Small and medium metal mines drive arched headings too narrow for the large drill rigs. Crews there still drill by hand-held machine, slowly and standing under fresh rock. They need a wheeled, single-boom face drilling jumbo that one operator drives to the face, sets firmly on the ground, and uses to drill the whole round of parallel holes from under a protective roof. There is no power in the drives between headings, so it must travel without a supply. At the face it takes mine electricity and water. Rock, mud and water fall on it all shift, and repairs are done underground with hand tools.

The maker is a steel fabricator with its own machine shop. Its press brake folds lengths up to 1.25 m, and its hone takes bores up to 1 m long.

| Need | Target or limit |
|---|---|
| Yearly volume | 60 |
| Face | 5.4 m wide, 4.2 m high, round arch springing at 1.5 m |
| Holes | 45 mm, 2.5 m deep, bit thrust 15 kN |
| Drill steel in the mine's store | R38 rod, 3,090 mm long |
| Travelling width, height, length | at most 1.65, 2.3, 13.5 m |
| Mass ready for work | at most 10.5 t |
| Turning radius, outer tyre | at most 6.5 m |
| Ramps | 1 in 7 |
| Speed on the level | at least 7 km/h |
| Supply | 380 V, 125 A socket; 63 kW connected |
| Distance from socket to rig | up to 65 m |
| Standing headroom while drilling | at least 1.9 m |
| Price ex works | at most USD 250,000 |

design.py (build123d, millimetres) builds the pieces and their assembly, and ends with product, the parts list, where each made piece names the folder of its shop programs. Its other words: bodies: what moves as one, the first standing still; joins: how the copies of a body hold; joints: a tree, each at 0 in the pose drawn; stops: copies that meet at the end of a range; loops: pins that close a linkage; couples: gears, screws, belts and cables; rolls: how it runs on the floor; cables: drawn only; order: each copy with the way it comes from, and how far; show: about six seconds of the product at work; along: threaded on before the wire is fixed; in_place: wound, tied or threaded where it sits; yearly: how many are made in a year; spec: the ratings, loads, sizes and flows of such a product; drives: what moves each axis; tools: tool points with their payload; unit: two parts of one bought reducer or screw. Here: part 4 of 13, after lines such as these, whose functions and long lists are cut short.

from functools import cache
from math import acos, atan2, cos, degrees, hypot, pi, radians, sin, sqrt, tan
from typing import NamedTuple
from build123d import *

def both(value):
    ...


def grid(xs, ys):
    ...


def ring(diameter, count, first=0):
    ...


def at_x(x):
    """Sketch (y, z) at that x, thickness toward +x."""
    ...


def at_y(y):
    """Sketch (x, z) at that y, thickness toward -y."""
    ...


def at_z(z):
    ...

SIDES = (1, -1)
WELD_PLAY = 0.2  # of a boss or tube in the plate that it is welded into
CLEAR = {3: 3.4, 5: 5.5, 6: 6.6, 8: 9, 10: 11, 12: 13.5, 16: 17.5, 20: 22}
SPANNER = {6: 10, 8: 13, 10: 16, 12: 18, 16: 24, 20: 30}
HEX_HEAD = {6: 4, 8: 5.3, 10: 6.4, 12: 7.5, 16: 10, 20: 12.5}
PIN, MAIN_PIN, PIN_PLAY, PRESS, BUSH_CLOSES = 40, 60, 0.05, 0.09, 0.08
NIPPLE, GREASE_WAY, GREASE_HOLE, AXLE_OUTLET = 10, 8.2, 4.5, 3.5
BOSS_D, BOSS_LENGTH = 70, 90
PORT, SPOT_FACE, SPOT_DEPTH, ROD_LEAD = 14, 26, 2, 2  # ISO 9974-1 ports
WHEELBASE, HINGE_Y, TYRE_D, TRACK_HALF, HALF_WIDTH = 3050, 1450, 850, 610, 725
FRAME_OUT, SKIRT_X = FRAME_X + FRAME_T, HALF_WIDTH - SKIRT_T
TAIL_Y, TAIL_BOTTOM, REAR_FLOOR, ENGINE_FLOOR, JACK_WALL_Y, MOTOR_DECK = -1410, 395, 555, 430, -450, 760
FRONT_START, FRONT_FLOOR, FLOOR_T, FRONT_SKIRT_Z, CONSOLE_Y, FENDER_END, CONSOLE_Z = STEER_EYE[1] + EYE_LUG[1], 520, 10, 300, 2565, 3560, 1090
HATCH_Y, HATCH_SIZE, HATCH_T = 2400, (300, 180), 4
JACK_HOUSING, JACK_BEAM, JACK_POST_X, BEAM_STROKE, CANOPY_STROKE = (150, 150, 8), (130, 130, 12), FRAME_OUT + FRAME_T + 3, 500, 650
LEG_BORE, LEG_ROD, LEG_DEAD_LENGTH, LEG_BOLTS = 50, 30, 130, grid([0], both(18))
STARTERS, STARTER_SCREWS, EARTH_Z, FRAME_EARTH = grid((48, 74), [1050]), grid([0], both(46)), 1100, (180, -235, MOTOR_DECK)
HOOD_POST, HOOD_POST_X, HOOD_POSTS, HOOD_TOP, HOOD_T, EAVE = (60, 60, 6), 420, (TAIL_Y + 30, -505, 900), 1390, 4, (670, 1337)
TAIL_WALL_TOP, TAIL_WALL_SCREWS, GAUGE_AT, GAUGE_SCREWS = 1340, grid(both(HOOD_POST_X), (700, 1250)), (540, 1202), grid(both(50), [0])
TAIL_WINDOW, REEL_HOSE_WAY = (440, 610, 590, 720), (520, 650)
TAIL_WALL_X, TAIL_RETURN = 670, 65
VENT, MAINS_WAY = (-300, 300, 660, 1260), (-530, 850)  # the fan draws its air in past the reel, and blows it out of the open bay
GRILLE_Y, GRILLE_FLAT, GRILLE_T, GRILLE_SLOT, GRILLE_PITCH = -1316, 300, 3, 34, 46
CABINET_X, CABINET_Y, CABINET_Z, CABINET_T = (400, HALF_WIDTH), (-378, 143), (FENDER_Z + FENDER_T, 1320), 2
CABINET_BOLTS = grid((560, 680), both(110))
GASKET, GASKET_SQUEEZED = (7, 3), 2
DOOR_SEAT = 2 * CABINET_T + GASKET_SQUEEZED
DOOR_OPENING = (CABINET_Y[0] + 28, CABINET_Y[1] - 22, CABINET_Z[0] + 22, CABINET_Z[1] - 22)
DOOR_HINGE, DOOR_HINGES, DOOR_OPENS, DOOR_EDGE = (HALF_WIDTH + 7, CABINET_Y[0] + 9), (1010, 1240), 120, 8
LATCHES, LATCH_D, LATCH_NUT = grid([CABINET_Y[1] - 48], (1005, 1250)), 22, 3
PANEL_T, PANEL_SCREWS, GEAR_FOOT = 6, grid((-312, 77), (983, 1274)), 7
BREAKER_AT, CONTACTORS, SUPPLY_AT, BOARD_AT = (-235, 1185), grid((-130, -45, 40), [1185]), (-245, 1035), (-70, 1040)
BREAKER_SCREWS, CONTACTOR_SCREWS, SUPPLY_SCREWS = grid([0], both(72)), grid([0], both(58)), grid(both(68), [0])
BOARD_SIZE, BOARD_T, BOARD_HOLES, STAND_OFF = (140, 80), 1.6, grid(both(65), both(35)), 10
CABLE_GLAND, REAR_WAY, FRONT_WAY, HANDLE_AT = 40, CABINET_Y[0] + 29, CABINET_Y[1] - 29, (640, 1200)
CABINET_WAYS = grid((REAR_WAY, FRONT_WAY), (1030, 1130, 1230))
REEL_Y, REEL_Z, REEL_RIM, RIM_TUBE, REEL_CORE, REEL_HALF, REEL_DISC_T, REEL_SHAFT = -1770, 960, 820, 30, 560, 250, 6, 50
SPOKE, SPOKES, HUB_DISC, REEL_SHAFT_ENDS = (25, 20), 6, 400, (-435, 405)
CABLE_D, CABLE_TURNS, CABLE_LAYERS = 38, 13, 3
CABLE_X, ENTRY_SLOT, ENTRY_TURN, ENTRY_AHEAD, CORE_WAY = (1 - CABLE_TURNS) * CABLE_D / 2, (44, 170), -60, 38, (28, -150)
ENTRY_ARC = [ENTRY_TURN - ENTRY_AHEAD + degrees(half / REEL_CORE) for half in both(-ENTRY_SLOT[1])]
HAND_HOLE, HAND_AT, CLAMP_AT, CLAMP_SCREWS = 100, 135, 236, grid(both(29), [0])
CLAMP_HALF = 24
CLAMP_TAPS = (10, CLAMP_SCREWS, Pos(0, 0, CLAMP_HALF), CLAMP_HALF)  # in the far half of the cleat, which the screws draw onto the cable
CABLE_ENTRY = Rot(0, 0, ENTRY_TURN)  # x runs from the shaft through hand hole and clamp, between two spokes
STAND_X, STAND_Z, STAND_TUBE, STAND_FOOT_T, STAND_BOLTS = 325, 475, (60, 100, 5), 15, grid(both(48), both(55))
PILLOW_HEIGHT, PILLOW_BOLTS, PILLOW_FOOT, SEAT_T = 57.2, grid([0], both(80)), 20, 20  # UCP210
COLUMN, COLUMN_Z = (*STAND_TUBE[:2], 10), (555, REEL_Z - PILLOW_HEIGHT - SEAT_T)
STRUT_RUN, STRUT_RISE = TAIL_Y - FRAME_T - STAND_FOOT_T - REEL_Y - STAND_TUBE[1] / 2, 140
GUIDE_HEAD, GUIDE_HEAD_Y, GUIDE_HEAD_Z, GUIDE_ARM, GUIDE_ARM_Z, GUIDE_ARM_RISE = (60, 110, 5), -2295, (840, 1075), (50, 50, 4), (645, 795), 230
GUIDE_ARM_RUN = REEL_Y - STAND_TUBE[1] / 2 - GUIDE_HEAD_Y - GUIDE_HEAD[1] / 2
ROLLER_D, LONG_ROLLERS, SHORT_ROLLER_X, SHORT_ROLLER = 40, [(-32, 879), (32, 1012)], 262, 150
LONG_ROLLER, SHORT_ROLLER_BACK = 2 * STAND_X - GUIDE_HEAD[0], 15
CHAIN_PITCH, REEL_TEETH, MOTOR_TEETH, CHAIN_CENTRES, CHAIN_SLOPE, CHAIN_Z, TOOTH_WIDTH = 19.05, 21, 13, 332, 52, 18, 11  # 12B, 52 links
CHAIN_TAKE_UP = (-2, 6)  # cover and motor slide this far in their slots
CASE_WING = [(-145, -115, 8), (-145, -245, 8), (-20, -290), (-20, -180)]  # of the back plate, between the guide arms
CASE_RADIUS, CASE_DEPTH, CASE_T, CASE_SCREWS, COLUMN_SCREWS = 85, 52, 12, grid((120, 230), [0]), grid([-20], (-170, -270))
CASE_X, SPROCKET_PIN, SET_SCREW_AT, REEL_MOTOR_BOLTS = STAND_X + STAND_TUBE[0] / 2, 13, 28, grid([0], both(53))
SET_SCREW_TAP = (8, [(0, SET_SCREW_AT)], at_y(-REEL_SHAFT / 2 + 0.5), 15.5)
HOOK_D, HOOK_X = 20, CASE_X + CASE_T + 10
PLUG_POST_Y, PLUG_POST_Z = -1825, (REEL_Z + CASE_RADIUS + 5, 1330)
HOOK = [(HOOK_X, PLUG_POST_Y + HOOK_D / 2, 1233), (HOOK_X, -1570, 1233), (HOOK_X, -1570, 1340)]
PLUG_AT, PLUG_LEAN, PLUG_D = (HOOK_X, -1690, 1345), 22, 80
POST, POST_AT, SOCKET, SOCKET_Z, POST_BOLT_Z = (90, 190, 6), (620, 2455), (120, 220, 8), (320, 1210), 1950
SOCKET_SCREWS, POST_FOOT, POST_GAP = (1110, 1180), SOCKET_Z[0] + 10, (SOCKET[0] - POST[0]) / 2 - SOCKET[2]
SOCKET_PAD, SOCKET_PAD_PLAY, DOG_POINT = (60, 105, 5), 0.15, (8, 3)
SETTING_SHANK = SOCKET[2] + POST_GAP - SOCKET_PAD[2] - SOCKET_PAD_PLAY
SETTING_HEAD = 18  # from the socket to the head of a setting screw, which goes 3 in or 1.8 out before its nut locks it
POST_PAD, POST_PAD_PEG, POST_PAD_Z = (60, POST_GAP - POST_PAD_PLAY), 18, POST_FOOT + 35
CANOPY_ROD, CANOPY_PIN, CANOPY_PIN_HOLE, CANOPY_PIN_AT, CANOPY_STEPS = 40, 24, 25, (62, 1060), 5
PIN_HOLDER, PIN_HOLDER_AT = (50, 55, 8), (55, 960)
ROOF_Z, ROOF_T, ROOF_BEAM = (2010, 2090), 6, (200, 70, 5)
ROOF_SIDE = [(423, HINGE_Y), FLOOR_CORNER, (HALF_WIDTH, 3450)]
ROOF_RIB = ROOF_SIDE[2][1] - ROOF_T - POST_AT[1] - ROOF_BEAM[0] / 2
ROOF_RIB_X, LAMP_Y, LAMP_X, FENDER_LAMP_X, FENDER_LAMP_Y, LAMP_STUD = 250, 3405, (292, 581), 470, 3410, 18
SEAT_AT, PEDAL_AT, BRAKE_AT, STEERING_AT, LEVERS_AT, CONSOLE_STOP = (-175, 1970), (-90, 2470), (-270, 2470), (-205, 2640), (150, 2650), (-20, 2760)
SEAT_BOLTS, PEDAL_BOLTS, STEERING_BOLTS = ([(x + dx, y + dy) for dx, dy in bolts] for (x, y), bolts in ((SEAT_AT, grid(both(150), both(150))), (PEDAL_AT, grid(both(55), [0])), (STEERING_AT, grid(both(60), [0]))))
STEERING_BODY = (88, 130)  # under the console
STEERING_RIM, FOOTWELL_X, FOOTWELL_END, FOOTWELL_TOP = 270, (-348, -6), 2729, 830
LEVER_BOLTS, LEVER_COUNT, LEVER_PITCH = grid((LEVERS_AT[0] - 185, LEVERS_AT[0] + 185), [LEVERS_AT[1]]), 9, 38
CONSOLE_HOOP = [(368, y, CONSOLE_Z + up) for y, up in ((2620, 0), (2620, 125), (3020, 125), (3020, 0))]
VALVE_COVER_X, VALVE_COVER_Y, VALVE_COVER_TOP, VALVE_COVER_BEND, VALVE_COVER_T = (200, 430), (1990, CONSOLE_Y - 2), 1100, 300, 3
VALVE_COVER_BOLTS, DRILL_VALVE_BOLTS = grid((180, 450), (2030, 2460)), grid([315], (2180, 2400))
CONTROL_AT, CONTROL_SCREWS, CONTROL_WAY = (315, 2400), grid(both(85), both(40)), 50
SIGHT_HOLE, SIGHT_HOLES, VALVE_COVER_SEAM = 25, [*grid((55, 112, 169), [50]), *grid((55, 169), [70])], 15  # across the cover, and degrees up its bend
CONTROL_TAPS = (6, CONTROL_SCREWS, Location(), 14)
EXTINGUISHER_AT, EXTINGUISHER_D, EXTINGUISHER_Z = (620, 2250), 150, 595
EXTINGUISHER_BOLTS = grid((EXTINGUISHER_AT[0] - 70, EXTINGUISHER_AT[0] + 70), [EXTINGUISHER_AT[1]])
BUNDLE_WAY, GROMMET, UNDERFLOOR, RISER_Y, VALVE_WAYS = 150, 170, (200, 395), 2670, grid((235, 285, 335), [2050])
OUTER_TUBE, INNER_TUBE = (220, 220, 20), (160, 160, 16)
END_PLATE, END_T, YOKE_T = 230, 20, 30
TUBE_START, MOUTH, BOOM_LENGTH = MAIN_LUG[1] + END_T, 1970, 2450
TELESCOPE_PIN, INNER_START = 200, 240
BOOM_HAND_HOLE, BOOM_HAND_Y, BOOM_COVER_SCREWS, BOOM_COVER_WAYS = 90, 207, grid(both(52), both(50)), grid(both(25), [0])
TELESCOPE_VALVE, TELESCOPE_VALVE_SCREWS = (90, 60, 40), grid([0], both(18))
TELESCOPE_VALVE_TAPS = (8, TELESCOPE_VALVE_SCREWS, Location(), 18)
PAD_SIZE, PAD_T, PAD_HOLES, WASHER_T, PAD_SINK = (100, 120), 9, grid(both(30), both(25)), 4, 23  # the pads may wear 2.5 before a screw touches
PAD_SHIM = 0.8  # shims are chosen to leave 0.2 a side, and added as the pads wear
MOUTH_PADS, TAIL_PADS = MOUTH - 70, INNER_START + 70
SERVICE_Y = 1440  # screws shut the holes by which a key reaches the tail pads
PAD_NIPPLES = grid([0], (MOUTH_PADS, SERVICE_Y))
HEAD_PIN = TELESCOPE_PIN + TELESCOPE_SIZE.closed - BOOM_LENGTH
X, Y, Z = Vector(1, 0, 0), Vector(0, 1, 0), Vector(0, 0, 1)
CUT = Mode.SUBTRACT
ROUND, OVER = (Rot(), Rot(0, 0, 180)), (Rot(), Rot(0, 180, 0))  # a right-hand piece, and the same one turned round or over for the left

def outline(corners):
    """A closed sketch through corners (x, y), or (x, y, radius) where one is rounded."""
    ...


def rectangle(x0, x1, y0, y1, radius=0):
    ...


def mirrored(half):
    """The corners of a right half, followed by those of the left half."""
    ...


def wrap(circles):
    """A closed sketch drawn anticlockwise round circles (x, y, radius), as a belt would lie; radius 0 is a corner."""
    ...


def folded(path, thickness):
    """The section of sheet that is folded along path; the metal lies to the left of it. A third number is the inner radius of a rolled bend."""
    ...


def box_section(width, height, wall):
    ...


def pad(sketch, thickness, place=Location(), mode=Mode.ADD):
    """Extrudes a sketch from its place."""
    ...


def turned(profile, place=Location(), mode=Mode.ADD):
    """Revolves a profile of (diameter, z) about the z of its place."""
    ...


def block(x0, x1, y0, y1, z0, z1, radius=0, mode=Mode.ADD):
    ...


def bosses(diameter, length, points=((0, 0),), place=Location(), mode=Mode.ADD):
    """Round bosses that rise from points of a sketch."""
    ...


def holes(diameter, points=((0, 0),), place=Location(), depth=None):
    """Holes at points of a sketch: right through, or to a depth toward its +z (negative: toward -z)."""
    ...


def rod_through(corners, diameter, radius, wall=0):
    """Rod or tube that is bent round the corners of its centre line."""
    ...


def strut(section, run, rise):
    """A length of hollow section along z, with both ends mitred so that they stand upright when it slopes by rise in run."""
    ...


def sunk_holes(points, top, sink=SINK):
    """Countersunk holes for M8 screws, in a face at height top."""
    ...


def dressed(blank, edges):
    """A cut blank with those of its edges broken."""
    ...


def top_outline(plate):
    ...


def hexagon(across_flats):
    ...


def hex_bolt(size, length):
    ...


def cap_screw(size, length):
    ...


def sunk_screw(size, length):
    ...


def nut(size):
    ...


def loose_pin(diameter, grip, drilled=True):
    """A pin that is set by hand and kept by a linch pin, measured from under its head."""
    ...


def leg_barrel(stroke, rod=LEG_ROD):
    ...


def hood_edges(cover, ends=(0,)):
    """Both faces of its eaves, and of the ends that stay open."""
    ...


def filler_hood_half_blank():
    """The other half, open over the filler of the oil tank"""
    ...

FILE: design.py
@cache
def make_filler_hood_half():
    return dressed(filler_hood_half_blank(), lambda cover: [*hood_edges(cover), *cover.edges().filter_by(GeomType.CIRCLE).group_by(SortBy.RADIUS)[-1]])


@cache
def make_tail_wall():
    with BuildPart() as part:
        y = TAIL_Y - HOOD_T
        pad(folded([(-TAIL_WALL_X, y + TAIL_RETURN), (-TAIL_WALL_X, y), (TAIL_WALL_X, y), (TAIL_WALL_X, y + TAIL_RETURN)], HOOD_T), TAIL_WALL_TOP - REAR_FLOOR, at_z(REAR_FLOOR))
        holes(CLEAR[6], TAIL_WALL_SCREWS, at_y(0))
        holes(CLEAR[6], GAUGE_SCREWS, at_y(0) * Pos(GAUGE_AT))
        holes(30, [GAUGE_AT], at_y(0))
        pad(rectangle(-630, 630, TAIL_WALL_TOP, HOOD_TOP - HOOD_T - 1), HOOD_T, at_y(TAIL_Y))
        pad(rectangle(*VENT, 30), HOOD_T, at_y(TAIL_Y), CUT)
        holes(CABLE_GLAND + 0.3, [MAINS_WAY], at_y(0))
        pad(rectangle(*TAIL_WINDOW, 15), HOOD_T, at_y(TAIL_Y), CUT)
    return part.part


@cache
def make_radiator_guard():
    """Folded round the reel, 25 clear of its rims, it keeps a slack turn of cable off the radiator and the edges of the vent."""
    with BuildPart() as part:
        _, half, low, high = VENT
        faces = [(TAIL_Y, high + 8), (GRILLE_Y, REEL_Z + GRILLE_FLAT / 2), (GRILLE_Y, REEL_Z - GRILLE_FLAT / 2), (TAIL_Y, low - 8)]
        pad(folded([(TAIL_Y, high + 40), *faces, (TAIL_Y, low - 40)], GRILLE_T), 2 * half + 20, at_z(-half - 10))
        for start, end in zip(map(Vector, faces), map(Vector, faces[1:])):
            way, r = end - start, GRILLE_SLOT / 2
            slot = wrap([(18 + r, 0, r), (way.length - 18 - r, 0, r)])
            for k in range(-6, 7):
                pad(slot, GRILLE_T, Plane(start + Z * (k * GRILLE_PITCH), way, Z.cross(way)).location, CUT)
    return part.part


@cache
def make_gauge_panel():
    with BuildPart() as part:
        block(-79, 79, -85, 85, 0, 18, 6)
        holes(110, [(0, -15)], at_z(18), -3)
        bosses(16, 8, grid(both(50), [62]), at_z(18))
        holes(6, GAUGE_SCREWS, depth=14)
    return part.part


@cache
def make_gauge_dial():
    with BuildPart() as part:
        turned([(0, 0), (110, 0), (110, 9), (100, 9), (96, 5), (0, 5)])
    return part.part


# ---------------------------------------------------------------- Switch cabinet


@cache
def make_cabinet_shell():
    with BuildPart() as part:
        (back, face), (rear, front), (low, high) = CABINET_X, CABINET_Y, CABINET_Z
        pad(folded([(face - DOOR_SEAT, front), (back, front), (back, rear), (face - DOOR_SEAT, rear)], CABINET_T), high - low - 2 * CABINET_T, at_z(low + CABINET_T))
        holes(CLEAR[6], PANEL_SCREWS, at_x(back), CABINET_T)
        holes(CABLE_GLAND + 0.3, CABINET_WAYS, at_x(back), CABINET_T)
        holes(LATCH_D + 0.3, [HANDLE_AT], at_y(front), CABINET_T)
    return part.part


@cache
def cabinet_plate():
    with BuildPart() as part:
        pad(rectangle(CABINET_X[0], CABINET_X[1] - DOOR_SEAT, *CABINET_Y), CABINET_T)
    return part.part


def make_cabinet_top():
    return cabinet_plate()


@cache
def make_cabinet_floor():
    with BuildPart() as part:
        add(cabinet_plate())
        holes(CLEAR[6], CABINET_BOLTS)
    return part.part


@cache
def make_door_frame():
    with BuildPart() as part:
        (rear, front), (low, high) = CABINET_Y, CABINET_Z
        pad(rectangle(rear, front, low, high), CABINET_T)
        pad(rectangle(*DOOR_OPENING, 10), CABINET_T, mode=CUT)
    return part.part


@cache
def make_door_gasket():
    """Drawn as thick as it is before the door squeezes it."""
    with BuildPart() as part:
        (rear, front, low, high), (width, thickness) = DOOR_OPENING, GASKET
        pad(rectangle(rear - width, front + width, low - width, high + width, 10 + width), thickness)
        pad(rectangle(*DOOR_OPENING, 10), thickness, mode=CUT)
    return part.part


@cache
def make_cabinet_door():
    with BuildPart() as part:
        pad(rectangle(DOOR_HINGE[1] + 9, CABINET_Y[1] - DOOR_EDGE, CABINET_Z[0] + DOOR_EDGE, CABINET_Z[1] - DOOR_EDGE, 6), CABINET_T)
        holes(LATCH_D + 0.3, LATCHES)
    return part.part


def cable_gland_thread(male):
    return [{"male": male, "d": CABLE_GLAND, "pitch": 1.5, "from": [0, 0, 0], "to": [0, 0, 9 if male else 5]}]


@cache
def make_cabinet_gland():
    """The rubber insert, with a hole for each of its cables, is left undrawn"""
    with BuildPart() as part:
        turned([(29, -24), (38, -24), (44, -18), (44, 0), (CABLE_GLAND, 0), (CABLE_GLAND, 9), (29, 9)])
        pad(hexagon(46), 6, at_z(-6))
        holes(29)
    return part.part


@cache
def make_gland_nut():
    with BuildPart() as part:
        pad(hexagon(46), 5, Rot(0, 0, 30))
        holes(CABLE_GLAND)
    return part.part


@cache
def make_breaker_handle():
    """Works the breaker from outside by a flexible shaft, and takes a padlock. Drawn switched on, as one with its plate"""
    with BuildPart() as part:
        bosses(LATCH_D, 12, place=at_z(-12))
        block(-33, 33, -33, 33, 0, 6, 6)
        bosses(56, 18)
        block(-7, 7, -28, 45, 18, 38, 5)
        holes(8, [(30, 28)], at_x(0))
    return part.part


@cache
def make_hinge_post():
    with BuildPart() as part:
        reach = DOOR_HINGE[0] - HALF_WIDTH + DOOR_SEAT - CABINET_T
        turned([(0, -40), (14, -40), (14, 0), (8, 0), (8, 42), (11, 42), (11, 45), (0, 45)])
        block(-reach, 0, -5, 5, -40, -2)
        with Locations(Rot(0, 0, -DOOR_OPENS)):
            with Locations((5, 7, -10)):
                Box(4, 14, 20)
            with Locations((5, 11, 5)):
                Box(4, 6, 20)
    return part.part


@cache
def make_hinge_leaf():
    with BuildPart() as part:
        bosses(14, 41.8, place=at_z(0.1))
        block(-3, 3, 0, 26, 0.1, 41.9)
        block(HALF_WIDTH - DOOR_HINGE[0], 0, 12, 26, 0.1, 41.9)
        holes(8.1)
    return part.part


def latch_thread(male):
    return [{"male": male, "d": LATCH_D, "pitch": 1.5, "from": [0, 0, -CABINET_T], "to": [0, 0, -CABINET_T - LATCH_NUT]}]


@cache
def make_latch_housing():
    with BuildPart() as part:
        turned([(12.1, -CABINET_T - LATCH_NUT), (LATCH_D, -CABINET_T - LATCH_NUT), (LATCH_D, 0), (32, 0), (30, 7), (12.1, 7)])
    return part.part


@cache
def make_latch_nut():
    with BuildPart() as part:
        pad(hexagon(27), LATCH_NUT, at_z(-CABINET_T - LATCH_NUT))
        holes(LATCH_D)
    return part.part


@cache
def make_latch_knob():
    with BuildPart() as part:
        turned([(0, -DOOR_SEAT), (18, -DOOR_SEAT), (18, -CABINET_T - LATCH_NUT - 0.1), (12, -CABINET_T - LATCH_NUT - 0.1), (12, 7.1), (20, 7.1), (20, 11), (0, 11)])
        block(-4, 4, -4, 4, 11, 17)  # for a square key
        holes(6, place=at_z(-DOOR_SEAT), depth=10)
    return part.part


@cache
def make_latch_cam():
    """Its bevel rides onto the frame, and draws the door against the gasket."""
    with BuildPart() as part:
        tongue = wrap([(0, 0, 9), (32, 0, 6)])
        pad(tongue, 1.2)
        extrude(at_z(1.2) * tongue, 1.8, dir=Z, taper=60)
        holes(CLEAR[6])
    return part.part

@cache
def make_switch_panel():
    with BuildPart() as part:
        pad(rectangle(-323, 88, 972, 1285, 8), PANEL_T)
        holes(6, PANEL_SCREWS)
        holes(5, [(y + dy, z + dz) for spots, screws in (([BREAKER_AT], BREAKER_SCREWS), (CONTACTORS, CONTACTOR_SCREWS), ([SUPPLY_AT], SUPPLY_SCREWS), (STARTERS, STARTER_SCREWS)) for y, z in spots for dy, dz in screws])
        holes(3, BOARD_HOLES, Pos(BOARD_AT))
    return part.part


def make_panel_screw():
    return cap_screw(6, 8)


@cache
def switchgear(size, screws):
    """A moulded case on a flat foot, with its terminals stepped down at both ends."""
    with BuildPart() as part:
        width, length, height = size
        reach_x, reach_y = (max(half, abs(at) + 7) for half, at in zip((width / 2, length / 2), screws[0]))
        block(-reach_x, reach_x, -reach_y, reach_y, 0, GEAR_FOOT, 3)
        block(-width / 2, width / 2, -length / 2, length / 2, GEAR_FOOT, 0.65 * height, 3)
        block(-width / 2, width / 2, -0.3 * length, 0.3 * length, GEAR_FOOT, height, 3)
        holes(CLEAR[5], screws)
    return part.part


def make_breaker():
    return switchgear((105, 130, 95), tuple(BREAKER_SCREWS))


def make_contactor():
    return switchgear((75, 102, 120), tuple(CONTACTOR_SCREWS))


def make_power_supply():
    return switchgear((122, 90, 100), tuple(SUPPLY_SCREWS))


def make_motor_starter():
    return switchgear((22.5, 78, 110), tuple(STARTER_SCREWS))


def make_switchgear_screw():
    return cap_screw(5, 12)


@cache
def make_stand_off():
    with BuildPart() as part:
        pad(hexagon(5.5), STAND_OFF)
        bosses(3, 4, place=at_z(-4))
        holes(3, place=at_z(STAND_OFF), depth=-7)
    return part.part


@cache
def make_relay_board():
    with BuildPart() as part:
        pad(rectangle(-BOARD_SIZE[0] / 2, BOARD_SIZE[0] / 2, -BOARD_SIZE[1] / 2, BOARD_SIZE[1] / 2), BOARD_T)
        holes(3.2, BOARD_HOLES)
    return part.part


def make_board_screw():
    return cap_screw(3, 6)


# ---------------------------------------------------------------- Cable reel


@cache
def make_reel_shaft():
    with BuildPart() as part:
        bosses(REEL_SHAFT, REEL_SHAFT_ENDS[1] - REEL_SHAFT_ENDS[0], place=at_z(REEL_SHAFT_ENDS[0]))
        holes(REEL_SHAFT - 16)
        holes(SPROCKET_PIN, [(0, CASE_X + CHAIN_Z + 22)], at_y(0))
        holes(CLEAR[5], [(0, -CASE_X - SET_SCREW_AT)], at_y(0), REEL_SHAFT)
        holes(CORE_WAY[0], [(0, CORE_WAY[1])], at_y(0), REEL_SHAFT)  # the cores of the cable pass in here, on their way to the slip rings
    return part.part


@cache
def make_reel_disc():
    """The left one carries the cable's clamp; a hand reaches it and the cores through the hole."""
    with BuildPart() as part:
        bosses(REEL_CORE + 20, REEL_DISC_T)
        holes(REEL_SHAFT + WELD_PLAY)
        holes(HAND_HOLE, [(HAND_AT, 0)], CABLE_ENTRY)
        holes(CLEAR[10], CLAMP_SCREWS, CABLE_ENTRY * Pos(CLAMP_AT, 0))
    return part.part


@cache
def make_cable_clamp():
    """Grips the sheath of the trailing cable inside the drum. Its two halves are drawn as one"""
    with BuildPart() as part:
        block(-37, 37, -15, 15, 0, 2 * CLAMP_HALF, 4)
        holes(CABLE_D, [(0, CABLE_X + REEL_HALF)], at_y(0))
        holes(CLEAR[10], CLAMP_SCREWS, depth=CLAMP_HALF)
        holes(*CLAMP_TAPS)
    return part.part


@cache
def make_reel_drum():
    """The inner end of the cable goes in by the slot, beside the left disc."""
    with BuildPart() as part:
        start, end = ENTRY_ARC
        bosses(REEL_CORE, 2 * REEL_HALF)
        holes(REEL_CORE - 8)
        with Locations(Rot(0, 0, start)):
            Cylinder(REEL_CORE, ENTRY_SLOT[0], arc_size=end - start, align=None, mode=CUT)
    return part.part


@cache
def make_reel_spoke():
    """Its end is notched to seat the rim."""
    with BuildPart() as part:
        (width, thickness), seat = SPOKE, sqrt((REEL_RIM / 2) ** 2 - (SPOKE[1] / 2) ** 2)
        pad(rectangle(-width / 2, width / 2, 60, seat), thickness, at_z(-thickness / 2))
        holes(RIM_TUBE + 0.1, [(0, seat)])
    return part.part


@cache
def make_reel_rim():
    with BuildPart() as part:
        Torus(REEL_RIM / 2, RIM_TUBE / 2)
        Torus(REEL_RIM / 2, RIM_TUBE / 2 - 2, mode=CUT)
    return part.part


@cache
def make_hub_disc():
    with BuildPart() as part:
        bosses(HUB_DISC, REEL_DISC_T)
        holes(REEL_SHAFT + WELD_PLAY)
    return part.part


@cache
def make_cable_coil():
    with BuildPart() as part:
        half, top, r = CABLE_TURNS * CABLE_D / 2, REEL_CORE / 2 + (CABLE_LAYERS - 0.5) * CABLE_D, CABLE_D / 2
        with BuildSketch(Plane.XZ) as turns:
            add(rectangle(REEL_CORE / 2, top, r - half, half - r))
            with Locations(*grid([top], [r - half + k * CABLE_D for k in range(CABLE_TURNS)]), *grid([top - k * CABLE_D for k in range(1, CABLE_LAYERS)], both(half - r))):
                Circle(r - 0.5)
        revolve(turns.sketch, Axis.Z)
    return part.part


@cache
def pillow_block():
    """The shaft lies along x, and its foot below."""
    with BuildPart() as part:
        pad(wrap([(0, 0, 55), (-62, -PILLOW_HEIGHT, 0), (62, -PILLOW_HEIGHT, 0)]), 40, at_x(-20))
        block(-29, 29, -103, 103, -PILLOW_HEIGHT, PILLOW_FOOT - PILLOW_HEIGHT, 10)
        holes(70.06, place=at_x(0))
        holes(80.1, place=at_x(-10.05), depth=20.1)
        holes(CLEAR[16], PILLOW_BOLTS)
    return part.part


def make_pillow_block():
    return pillow_block()


@cache
def make_pillow_block_ring():
    with BuildPart() as part:
        turned([(REEL_SHAFT - PRESS, -25), (70, -25), (70, -10), (80, -10), (80, 10), (70, 10), (70, 25), (REEL_SHAFT - PRESS, 25)])
    return part.part


@cache
def make_stand_foot():
    with BuildPart() as part:
        pad(rectangle(-65, 65, -78, 78, 10), STAND_FOOT_T)
        holes(CLEAR[12], STAND_BOLTS)
    return part.part


@cache
def make_stand_strut():
    with BuildPart() as part:
        strut(STAND_TUBE, STRUT_RUN, STRUT_RISE)
    return part.part


@cache
def make_stand_column():
    with BuildPart() as part:
        pad(box_section(*COLUMN), COLUMN_Z[1] - COLUMN_Z[0], at_z(COLUMN_Z[0]))
        holes(10, COLUMN_SCREWS, at_x(0) * Pos(0, REEL_Z))
    return part.part


@cache
def make_bearing_seat():
    with BuildPart() as part:
        pad(rectangle(-STAND_TUBE[0] / 2, STAND_TUBE[0] / 2, -108, 108, 8), SEAT_T)
        holes(16, PILLOW_BOLTS)
    return part.part


@cache
def make_guide_arm():
    with BuildPart() as part:
        strut(GUIDE_ARM, GUIDE_ARM_RUN, GUIDE_ARM_RISE)
    return part.part


@cache
def make_guide_head():
    with BuildPart() as part:
        pad(box_section(*GUIDE_HEAD), GUIDE_HEAD_Z[1] - GUIDE_HEAD_Z[0], at_z(GUIDE_HEAD_Z[0]))
        holes(CLEAR[10], LONG_ROLLERS, at_x(0))
    return part.part


@cache
def make_guide_cap():
    with BuildPart() as part:
        half, x = GUIDE_HEAD[1] / 2, SHORT_ROLLER_X - STAND_X
        pad(wrap([(x, -SHORT_ROLLER_BACK, 22), (-20, 10 - half, 10), (20, 10 - half, 10), (20, half - 10, 10), (-20, half - 10, 10)]), CASE_T, at_z(-CASE_T / 2))
        holes(CLEAR[10], [(x, -SHORT_ROLLER_BACK)])
    return part.part


@cache
def roller_axle(length):
    with BuildPart() as part:
        turned([(0, 0), (24, 0), (24, 10), (18, 10), (18, length - 10), (24, length - 10), (24, length), (0, length)])
        holes(10, depth=24)
        holes(10, place=at_z(length), depth=-24)
    return part.part


@cache
def roller(length):
    with BuildPart() as part:
        turned([(18.06, 10.2), (ROLLER_D - 4, 10.2), (ROLLER_D, 12), (ROLLER_D, length - 12), (ROLLER_D - 4, length - 10.2), (18.06, length - 10.2)])
    return part.part


def make_long_roller_axle():
    return roller_axle(LONG_ROLLER)


def make_long_roller():
    return roller(LONG_ROLLER)


def make_short_roller_axle():
    return roller_axle(SHORT_ROLLER)


def make_short_roller():
    return roller(SHORT_ROLLER)


def make_long_roller_screw():
    return cap_screw(10, 80)


def sprocket_sketch(teeth):
    """A roller chain's wheel, out to its pitch circle."""
    pitch_d = CHAIN_PITCH / sin(radians(180 / teeth))
    with BuildSketch() as sketch:
        Circle(pitch_d / 2)
        with Locations(*ring(pitch_d + 4, teeth)):
            Circle(6.1, mode=CUT)
    return sketch.sketch


def chain_run(beyond):
    reel, motor = (CHAIN_PITCH / sin(radians(180 / teeth)) / 2 + beyond for teeth in (REEL_TEETH, MOTOR_TEETH))
    return wrap([(0, 0, reel), (CHAIN_CENTRES, 0, motor)])


@cache
def make_reel_sprocket():
    with BuildPart() as part:
        pad(sprocket_sketch(REEL_TEETH), TOOTH_WIDTH)
        bosses(75, 31)
        holes(REEL_SHAFT)
        holes(SPROCKET_PIN, [(0, 22)], at_y(0))
    return part.part


@cache
def make_sprocket_pin():
    with BuildPart() as part:
        bosses(SPROCKET_PIN + 0.04, 75, place=at_z(-37.5))
        holes(SPROCKET_PIN - 5)
    return part.part


@cache
def make_reel_chain():
    with BuildPart() as part:
        pad(chain_run(10), TOOTH_WIDTH + 4, at_z(-2))
        pad(chain_run(0), TOOTH_WIDTH + 4, at_z(-2), CUT)
    return part.part


@cache
def make_reel_motor():
    with BuildPart() as part:
        pad(wrap([(0, -53, 15), (52, 0, 0), (0, 53, 15), (-52, 0, 0)]), 14)
        turned([(0, 14), (84, 14), (84, 160), (0, 160)])
        block(-50, 50, -42, 42, 60, 130, 14)
        block(-45, 45, -42, 42, 160, 235, 5)
        holes(CLEAR[12], REEL_MOTOR_BOLTS, depth=14)
        holes(32.06, depth=100)
        holes(60.2, place=at_z(59.9), depth=40.2)
    return part.part


@cache
def make_reel_motor_shaft():
    with BuildPart() as part:
        start = CHAIN_Z - CASE_DEPTH - CASE_T
        pad(sprocket_sketch(MOTOR_TEETH), TOOTH_WIDTH, at_z(start))
        turned([(0, start), (32, start), (32, 60), (60, 60), (60, 100), (0, 100)])
    return part.part


@cache
def make_case_back():
    with BuildPart() as part:
        motor, _ = ring(2 * CHAIN_CENTRES, 2, -CHAIN_SLOPE)
        pad(wrap([(-15, 95, 70), (*COLUMN_SCREWS[1], 30), (*motor, CASE_RADIUS)]), CASE_T)
        pad(outline(CASE_WING), CASE_T)
        holes(REEL_SHAFT + 6)
        holes(CLEAR[10], COLUMN_SCREWS)
        holes(10, CASE_SCREWS, Rot(0, 0, -CHAIN_SLOPE))
    return part.part


@cache
def make_case_rim():
    """Half of the band round the chain."""
    with BuildPart() as part:
        r, middle = CASE_RADIUS, CHAIN_CENTRES / 2
        pad(folded([(0, -r), (middle + r, -r, r - 13), (middle + r, r, r - 13), (0, r)], 3), CASE_DEPTH - CASE_T)
    return part.part


@cache
def make_case_cover():
    with BuildPart() as part:
        pad(rectangle(-CASE_RADIUS, CHAIN_CENTRES + CASE_RADIUS, -CASE_RADIUS, CASE_RADIUS, CASE_RADIUS - 10), CASE_T)
        holes(82.5, [(CHAIN_CENTRES, 0)])
        holes(12, REEL_MOTOR_BOLTS, Pos(CHAIN_CENTRES, 0))
        for x, y in CASE_SCREWS:
            pad(wrap([(x - shift, y, CLEAR[10] / 2) for shift in CHAIN_TAKE_UP]), CASE_T, mode=CUT)
    return part.part


def make_case_screw():
    return cap_screw(10, 65)


@cache
def make_plug_post():
    with BuildPart() as part:
        bosses(HOOK_D, PLUG_POST_Z[1] - PLUG_POST_Z[0], place=at_z(PLUG_POST_Z[0]))
    return part.part


@cache
def make_plug_hook():
    with BuildPart() as part:
        rod_through(HOOK, HOOK_D, 2 * HOOK_D)
    return part.part


@cache
def make_plug_clip():
    with BuildPart() as part:
        place = Pos(PLUG_AT) * Rot(90 - PLUG_LEAN, 0, 0)
        block(HOOK_X - 8, HOOK_X + 8, PLUG_AT[1] - 20, PLUG_AT[1] - 4, HOOK[0][2] + HOOK_D / 2, PLUG_AT[2] - 30)
        bosses(PLUG_D + 6, 22, place=place * at_z(-11))
        holes(PLUG_D, place=place)
    return part.part


@cache
def make_mains_plug():
    with BuildPart() as part:
        turned([(0, -85), (PLUG_D, -85), (PLUG_D, 40), (62, 80), (54, 80), (54, 105), (0, 105)])
    return part.part


@cache
def make_slip_ring_housing():
    """Behind the rings a geared switch counts the turns of the reel. It is drawn as one with its housing"""
    with BuildPart() as part:
        turned([(0, 45), (190, 45), (190, 200, 10), (0, 200)])
        screws = [(-y, z) for y, z in COLUMN_SCREWS]
        pad(wrap([(0, 0, 75), (*screws[1], 25)]), CASE_T)
        bosses(140, 46)
        holes(80.1, depth=100.1)
        holes(120.2, place=at_z(49.9), depth=50.2)
        holes(CLEAR[10], screws)
        holes(20, [(0, SET_SCREW_AT)], at_y(0), 100)  # way for the set screw
    return part.part


@cache
def make_slip_ring_rotor():
    with BuildPart() as part:
        turned([(REEL_SHAFT + 0.1, 5), (80, 5), (80, 50), (120, 50), (120, 100), (0, 100), (0, 85), (REEL_SHAFT + 0.1, 85)])
        holes(*SET_SCREW_TAP)
    return part.part


@cache
def make_set_screw():
    with BuildPart() as part:
        turned([(0, -4), (5.4, -4), (5.4, 0), (8, 0), (8, 12), (0, 12)])
        pad(hexagon(4), 5, at_z(7), CUT)
    return part.part


# ---------------------------------------------------------------- Cab and canopy


@cache
def make_post_socket():
    with BuildPart() as part:
        pad(box_section(*SOCKET), SOCKET_Z[1] - SOCKET_Z[0], at_z(SOCKET_Z[0]))
        for wall in (at_x(0), at_y(0)):
            holes(16, grid([0], SOCKET_SCREWS), wall)
        holes(CANOPY_PIN_HOLE, [CANOPY_PIN_AT], at_x(0))
    return part.part


@cache
def make_socket_foot():
    with BuildPart() as part:
        pad(rectangle(FRAME_OUT - POST_AT[0], SOCKET[0] / 2 + 10, -SOCKET[1] / 2 - 10, SOCKET[1] / 2, 4), FLOOR_T, at_z(-FLOOR_T / 2))
        holes(CLEAR[10], LEG_BOLTS)
        holes(30, grid([0], both(65)))  # way for the hoses
    return part.part


@cache
def make_guide_screw():
    """Carries a pad on its point, and sets it to the post as that stands in its socket; a nut then locks it. Measured from the socket's face."""
    with BuildPart() as part:
        dog, dog_length = DOG_POINT
        bosses(16, SETTING_SHANK + SETTING_HEAD, place=at_z(-SETTING_SHANK))
        pad(hexagon(SPANNER[16]), HEX_HEAD[16], at_z(SETTING_HEAD))
        bosses(dog, dog_length, place=at_z(-SETTING_SHANK - dog_length))
    return part.part


@cache
def make_socket_pad():
    with BuildPart() as part:
        width, height, thickness = SOCKET_PAD
        pad(rectangle(-width / 2, width / 2, -height / 2, height / 2, 4), thickness)
        holes(DOG_POINT[0] + 0.2, grid([0], both((SOCKET_SCREWS[1] - SOCKET_SCREWS[0]) / 2)))
    return part.part


@cache
def make_post_pad():
    """Guides the post's foot in its socket: with the roof raised, 5 kN at its edge give 7 MPa here."""
    with BuildPart() as part:
        (d, height), peg = POST_PAD, POST_PAD_PEG + 0.1
        turned([(0, -POST[2]), (peg - 2, -POST[2]), (peg, 1 - POST[2]), (peg, 0), (d, 0), (d, height - 2), (d - 8, height), (0, height)])
    return part.part


def make_canopy_pin():
    """Put through socket and post, it carries the roof at any of six heights: 100 kN a post."""
    return loose_pin(CANOPY_PIN, SOCKET[0])


@cache
def make_pin_holder():
    """The canopy pin hangs here while the roof moves."""
    with BuildPart() as part:
        width, reach, thickness = PIN_HOLDER
        pad(outline(mirrored([(width / 2, 0), (width / 2, reach, 15)])), thickness, at_z(-thickness))
        holes(CANOPY_PIN_HOLE, [(0, reach - width / 2)])
    return part.part


@cache
def make_canopy_post():
    with BuildPart() as part:
        pad(box_section(*POST), ROOF_Z[1] - ROOF_T - ROOF_BEAM[1] - POST_FOOT, at_z(POST_FOOT))
        holes(CANOPY_PIN_HOLE, [(CANOPY_PIN_AT[0], CANOPY_PIN_AT[1] - k * CANOPY_STROKE / CANOPY_STEPS) for k in range(CANOPY_STEPS + 1)], at_x(0))
        for wall in (at_x(0), at_y(0)):
            holes(POST_PAD_PEG, [(0, POST_PAD_Z)], wall)
        holes(CLEAR[16], [(0, POST_BOLT_Z)], at_x(0))
    return part.part


def make_canopy_cylinder():
    """Run out on a pinned foot, it buckles at 55 kN: four times its push."""
    return leg_barrel(CANOPY_STROKE, CANOPY_ROD)


@cache
def make_canopy_cylinder_rod():
    with BuildPart() as part:
        add(plain_rod(LEG_BORE, CANOPY_ROD, CANOPY_STROKE, POST_BOLT_Z - SOCKET_Z[0] - CANOPY_STROKE - LEG_DEAD_LENGTH))
        bosses(CANOPY_ROD + 10, POST[0] - 2 * POST[2] - 1, place=at_x(POST[2] + 0.5 - POST[0] / 2))
        holes(16.1, place=at_x(0))
    return part.part


def make_canopy_bolt():
    return hex_bolt(16, 110)


def make_canopy_nut():
    """On the bolt through each post, and as the lock nut of each guide screw."""
    return nut(16)


@cache
def roof_blank():
    with BuildPart() as part:
        pad(outline(mirrored([(*corner, 12) for corner in ROOF_SIDE])), ROOF_T)
    return part.part


@cache
def make_roof():
    return dressed(roof_blank(), top_outline)


@cache
def make_roof_side():
    """The right one as drawn; the left one is turned over."""
    with BuildPart() as part:
        height = ROOF_Z[1] - ROOF_T - ROOF_Z[0]
        pad(folded([(ROOF_RIB_X + 60, HINGE_Y), *ROOF_SIDE], ROOF_T), height, at_z(-height / 2))
    return part.part


@cache
def roof_bar(length):
    with BuildPart() as part:
        pad(rectangle(-length / 2, length / 2, ROOF_Z[0], ROOF_Z[1] - ROOF_T), ROOF_T)
    return part.part


def make_roof_back():
    return roof_bar(2 * ROOF_RIB_X + 120)


def make_roof_front():
    return roof_bar(2 * (HALF_WIDTH - ROOF_T))


def make_roof_rib():
    return roof_bar(ROOF_RIB)


@cache
def make_roof_beam():
    with BuildPart() as part:
        pad(box_section(*ROOF_BEAM), 2 * (HALF_WIDTH - ROOF_T), at_z(ROOF_T - HALF_WIDTH))
    return part.part


@cache
def make_lamp_bar():
    with BuildPart() as part:
        pad(rectangle(ROOF_T - HALF_WIDTH, HALF_WIDTH - ROOF_T, LAMP_Y - 30, ROOF_SIDE[2][1] - ROOF_T), ROOF_T)
        holes(CLEAR[10], [(side * x, LAMP_Y) for x in LAMP_X for side in SIDES])
    return part.part


@cache
def make_work_lamp():
    """On its stud along z; it shines toward +y."""
    with BuildPart() as part:
        bosses(10, LAMP_STUD, place=at_z(-LAMP_STUD))
        bosses(34, 22)
        pad(rectangle(-52, 52, 18, 118, 24), 45, at_y(35))
        pad(rectangle(-42, 42, 26, 110, 24), 30, at_y(-10))
        pad(rectangle(-44, 44, 26, 110, 18), 4, at_y(35), CUT)
    return part.part


@cache
def make_seat():
    with BuildPart() as part:
        block(-175, 175, -175, 175, 0, 15, 15)
        block(-125, 125, -125, 125, 15, 270, 25)
        pad(outline([(-200, 270), (220, 270, 25), (230, 370, 40), (-130, 350, 30), (-175, 590, 30), (-255, 580, 30)]), 440, at_x(-220))
        holes(CLEAR[10], [(x - SEAT_AT[0], y - SEAT_AT[1]) for x, y in SEAT_BOLTS], depth=15)
    return part.part


@cache
def make_pedal():
    with BuildPart() as part:
        block(-75, 75, -70, 70, 0, 15, 8)
        pad(outline([(-70, 15), (50, 15), (50, 95), (100, 140), (90, 152), (-80, 30)]), 76, at_x(-38))
        holes(CLEAR[10], [(x - PEDAL_AT[0], 0) for x, _ in PEDAL_BOLTS], depth=15)
    return part.part


@cache
def make_steering_unit():
    with BuildPart() as part:
        block(-80, 80, -45, 45, 0, 15, 8)
        bosses(80, 70)
        bosses(STEERING_BODY[0], STEERING_BODY[1], place=at_z(-STEERING_BODY[1]))
        holes(20.06, place=at_z(20), depth=50)
        holes(50.2, place=at_z(19.9), depth=20.2)
        holes(CLEAR[10], [(x - STEERING_AT[0], 0) for x, _ in STEERING_BOLTS], depth=15)
    return part.part


@cache
def make_steering_wheel():
    with BuildPart() as part:
        turned([(0, 20), (50, 20), (50, 40), (20, 40), (20, 80), (60, 80), (60, 105), (0, 105)])
        turned([(STEERING_RIM - 48, 82, 9), (STEERING_RIM, 82, 9), (STEERING_RIM, 106, 9), (STEERING_RIM - 48, 106, 9)])
        for turn in (0, 120, 240):
            pad(rectangle(-12, 12, 20, STEERING_RIM / 2 - 17), 4, Rot(0, 0, turn) * at_z(92))
    return part.part


@cache
def make_lever_valves():
    """The levers are drawn in neutral, as one with their valves"""
    with BuildPart() as part:
        half = LEVER_COUNT * LEVER_PITCH / 2
        block(-55, 55, -half - 35, half + 35, 0, 15, 8)
        block(-50, 50, -half, half, 15, 50, 4)
        for k in range(LEVER_COUNT):
            turned([(0, 50), (24, 50), (10, 68), (10, 95), (26, 100), (26, 122, 8), (0, 122)], Pos(0, (k + 0.5) * LEVER_PITCH - half, 0))
        holes(CLEAR[10], [(0, x - LEVERS_AT[0]) for x, _ in LEVER_BOLTS], depth=15)
    return part.part


@cache
def make_console_hoop():
    with BuildPart() as part:
        rod_through(CONSOLE_HOOP, HOOK_D, 3 * HOOK_D)
    return part.part


@cache
def make_valve_cover_base():
    with BuildPart() as part:
        pad(rectangle(VALVE_COVER_X[0] - 40, VALVE_COVER_X[1] + 40, VALVE_COVER_Y[0] - 10, VALVE_COVER_Y[1], 10), 15)
        holes(CLEAR[12], DRILL_VALVE_BOLTS)
        holes(CLEAR[10], VALVE_COVER_BOLTS)
        holes(40, VALVE_WAYS)
    return part.part


@cache
def make_valve_cover_side():
    with BuildPart() as part:
        (rear, front), floor = VALVE_COVER_Y, FRONT_FLOOR + 15
        pad(outline([(rear, floor), (front, floor), (front, VALVE_COVER_TOP), (rear, VALVE_COVER_TOP, VALVE_COVER_BEND + VALVE_COVER_T)]), VALVE_COVER_T)
    return part.part


@cache
def make_control_panel():
    """On top: pilot levers for percussion, rotation and flushing, and their gauges. Toward the seat: toggles for four jacks, two jack beams, canopy and reel,
    and under them the parking brake, the diesel's key, the twin start and stop button of the pump motor, and a switch each for compressor and water pump.
    All are drawn in neutral, as one with it"""
    with BuildPart() as part:
        side = at_x(-156) * OVER[1]
        block(-120, 105, -85, 85, 0, 18, 8)
        block(-156, -116, -115, 115, -110, 18, 8)
        for x in (-68, 0, 68):
            turned([(0, 18), (36, 18), (12, 32), (12, 42), (26, 45), (26, 62, 8), (0, 62)], Pos(x, -45, 0))
            turned([(0, 18), (63, 18), (63, 30), (56, 30), (54, 26), (0, 26)], Pos(x, 42, 0))
        for y in range(-91, 92, 26):
            turned([(0, 0), (16, 0), (16, 4), (5, 6), (7, 24), (0, 24)], side * Pos(y, -15))
        turned([(0, 0), (22, 0), (22, 12), (40, 12), (40, 22, 4), (0, 22)], side * Pos(-80, -70))
        bosses(29, 10, grid(range(-35, 86, 40), [-70]), side)
        holes(*CONTROL_TAPS)
    return part.part


@cache
def valve_cover_blank():
    with BuildPart() as part:
        (rear, front), top = VALVE_COVER_Y, VALVE_COVER_TOP
        pad(folded([(front, top), (rear, top, VALVE_COVER_BEND), (rear, 740)], VALVE_COVER_T), VALVE_COVER_X[1] - VALVE_COVER_X[0] - 2 * VALVE_COVER_T)
        panel = at_y(top) * Pos(CONTROL_AT[1], CONTROL_AT[0] - VALVE_COVER_X[0] - VALVE_COVER_T) * Rot(0, 0, 90)
        holes(CLEAR[6], CONTROL_SCREWS, panel, VALVE_COVER_T)
        holes(CONTROL_WAY, place=panel, depth=VALVE_COVER_T)
    return part.part


def on_the_bend(across, angle):
    """A place on the outside of the valve cover's bend, with z outward."""
    radius = VALVE_COVER_BEND + VALVE_COVER_T
    return Pos(VALVE_COVER_Y[0] + radius, VALVE_COVER_TOP - radius, across) * Rot(0, 0, 180 - angle) * at_x(radius)


@cache
def make_valve_cover_top():
    """The gauges of the drilling valves are read through the holes in its bend."""
    with BuildPart() as part:
        add(valve_cover_blank())
        for spot in SIGHT_HOLES:
            holes(SIGHT_HOLE, place=on_the_bend(*spot), depth=-2 * VALVE_COVER_T)
    return part.part


@cache
def make_drilling_valve_block():
    with BuildPart() as part:
        floor = FRONT_FLOOR + 15
        block(240, 390, 2140, 2440, floor, floor + 200, 5)
        bosses(50, 80, grid([315], (2200, 2290, 2380)), at_z(floor + 200))
        holes(12, DRILL_VALVE_BOLTS, at_z(floor), 22)
    return part.part


@cache
def make_extinguisher_bracket():
    with BuildPart() as part:
        top = EXTINGUISHER_Z - FRONT_FLOOR
        block(-90, 90, -40, 85, 0, 15, 8)
        bosses(90, top)
        block(-20, 20, EXTINGUISHER_D / 2, EXTINGUISHER_D / 2 + 6, 0, top + 125)
        bosses(EXTINGUISHER_D + 6, 25, place=at_z(top + 100))
        holes(EXTINGUISHER_D, place=at_z(top), depth=200)
        holes(CLEAR[10], [(x - EXTINGUISHER_AT[0], 0) for x, _ in EXTINGUISHER_BOLTS], depth=15)
    return part.part


@cache
def make_extinguisher():
    with BuildPart() as part:
        turned([(0, 0), (EXTINGUISHER_D, 0, 8), (EXTINGUISHER_D, 370, 55), (36, 385), (36, 430), (0, 430)])
        pad(outline([(-15, 410), (15, 410), (15, 445), (-85, 460), (-85, 450), (-15, 435)]), 24, at_x(-12))
    return part.part


# ---------------------------------------------------------------- Boom


@cache
def make_outer_boom_tube():
    with BuildPart() as part:
        pad(box_section(*OUTER_TUBE), MOUTH - TUBE_START, at_z(TUBE_START))
        holes(BOSS_D, [(0, TELESCOPE_PIN)], at_x(0))
        for wall in (at_x(0), at_y(0)):
            holes(CLEAR[8], PAD_HOLES, wall * Pos(0, MOUTH_PADS))
            holes(8, PAD_HOLES, wall * Pos(0, SERVICE_Y))
            holes(NIPPLE, PAD_NIPPLES, wall)
        holes(BOOM_HAND_HOLE, [(0, BOOM_HAND_Y)], at_y(0), OUTER_TUBE[1])  # a spanner reaches the pipes of the telescope cylinder
        holes(8, BOOM_COVER_SCREWS, at_y(0) * Pos(0, BOOM_HAND_Y), OUTER_TUBE[1])
    return part.part


@cache
def make_boom_cover():
    with BuildPart() as part:
        block(-68, 68, -65, 65, 0, HATCH_T, 10)
        holes(CLEAR[8], BOOM_COVER_SCREWS)
        holes(SPOT_FACE, BOOM_COVER_WAYS)
        holes(CLEAR[8], TELESCOPE_VALVE_SCREWS)
    return part.part


@cache
def make_telescope_valve():
    """On the boom's cover: two hoses enter its front 50 apart, and two steel pipes go from its underside to the cylinder."""
    with BuildPart() as part:
        width, length, height = TELESCOPE_VALVE
        block(-width / 2, width / 2, -length / 2, length / 2, 0, height, 3)
        holes(*TELESCOPE_VALVE_TAPS)
    return part.part

@cache
def make_inner_boom_tube():
    with BuildPart() as part:
        pad(box_section(*INNER_TUBE), BOOM_LENGTH - TUBE_START - INNER_START, at_z(INNER_START))
        holes(BOSS_D, [(0, BOOM_LENGTH + HEAD_PIN)], at_x(0))
        for wall in (at_x(0), at_y(0)):
            holes(8, PAD_HOLES, wall * Pos(0, TAIL_PADS))
    return part.part


@cache
def make_boom_end_plate():
    with BuildPart() as part:
        pad(rectangle(-END_PLATE / 2, END_PLATE / 2, -END_PLATE / 2, END_PLATE / 2, 25), END_T)
    return part.part


@cache
def wear_pad(thickness):
    with BuildPart() as part:
        width, length = PAD_SIZE
        pad(rectangle(-width / 2, width / 2, -length / 2, length / 2), thickness)
    return part.part


@cache
def make_mouth_pad():
    with BuildPart() as part:
        add(wear_pad(PAD_T))
        holes(8, PAD_HOLES)
        holes(GREASE_WAY)
    return part.part


@cache
def make_pad_shim():
    with BuildPart() as part:
        add(wear_pad(PAD_SHIM))
        holes(CLEAR[8], [*PAD_HOLES, (0, 0)])
    return part.part


@cache
def make_tail_pad():
    with BuildPart() as part:
        add(wear_pad(PAD_T))
        sunk_holes(PAD_HOLES, PAD_T, PAD_SINK)
    return part.part


@cache
def make_pad_washer():
    with BuildPart() as part:
        bosses(21, WASHER_T)
        holes(8.4)
    return part.part


@cache
def make_mouth_collar():
    """Keeps the mouth of the outer tube square under the load of its pads."""
    with BuildPart() as part:
        half = (OUTER_TUBE[0] + WELD_PLAY) / 2
        pad(outline(mirrored([(half + 15, -half - 35, 45), (half + 15, 65), (half, 65), (half, -half, 2 * OUTER_TUBE[2])])), YOKE_T)
    return part.part


def make_tail_pad_screw():
    return sunk_screw(8, 25)
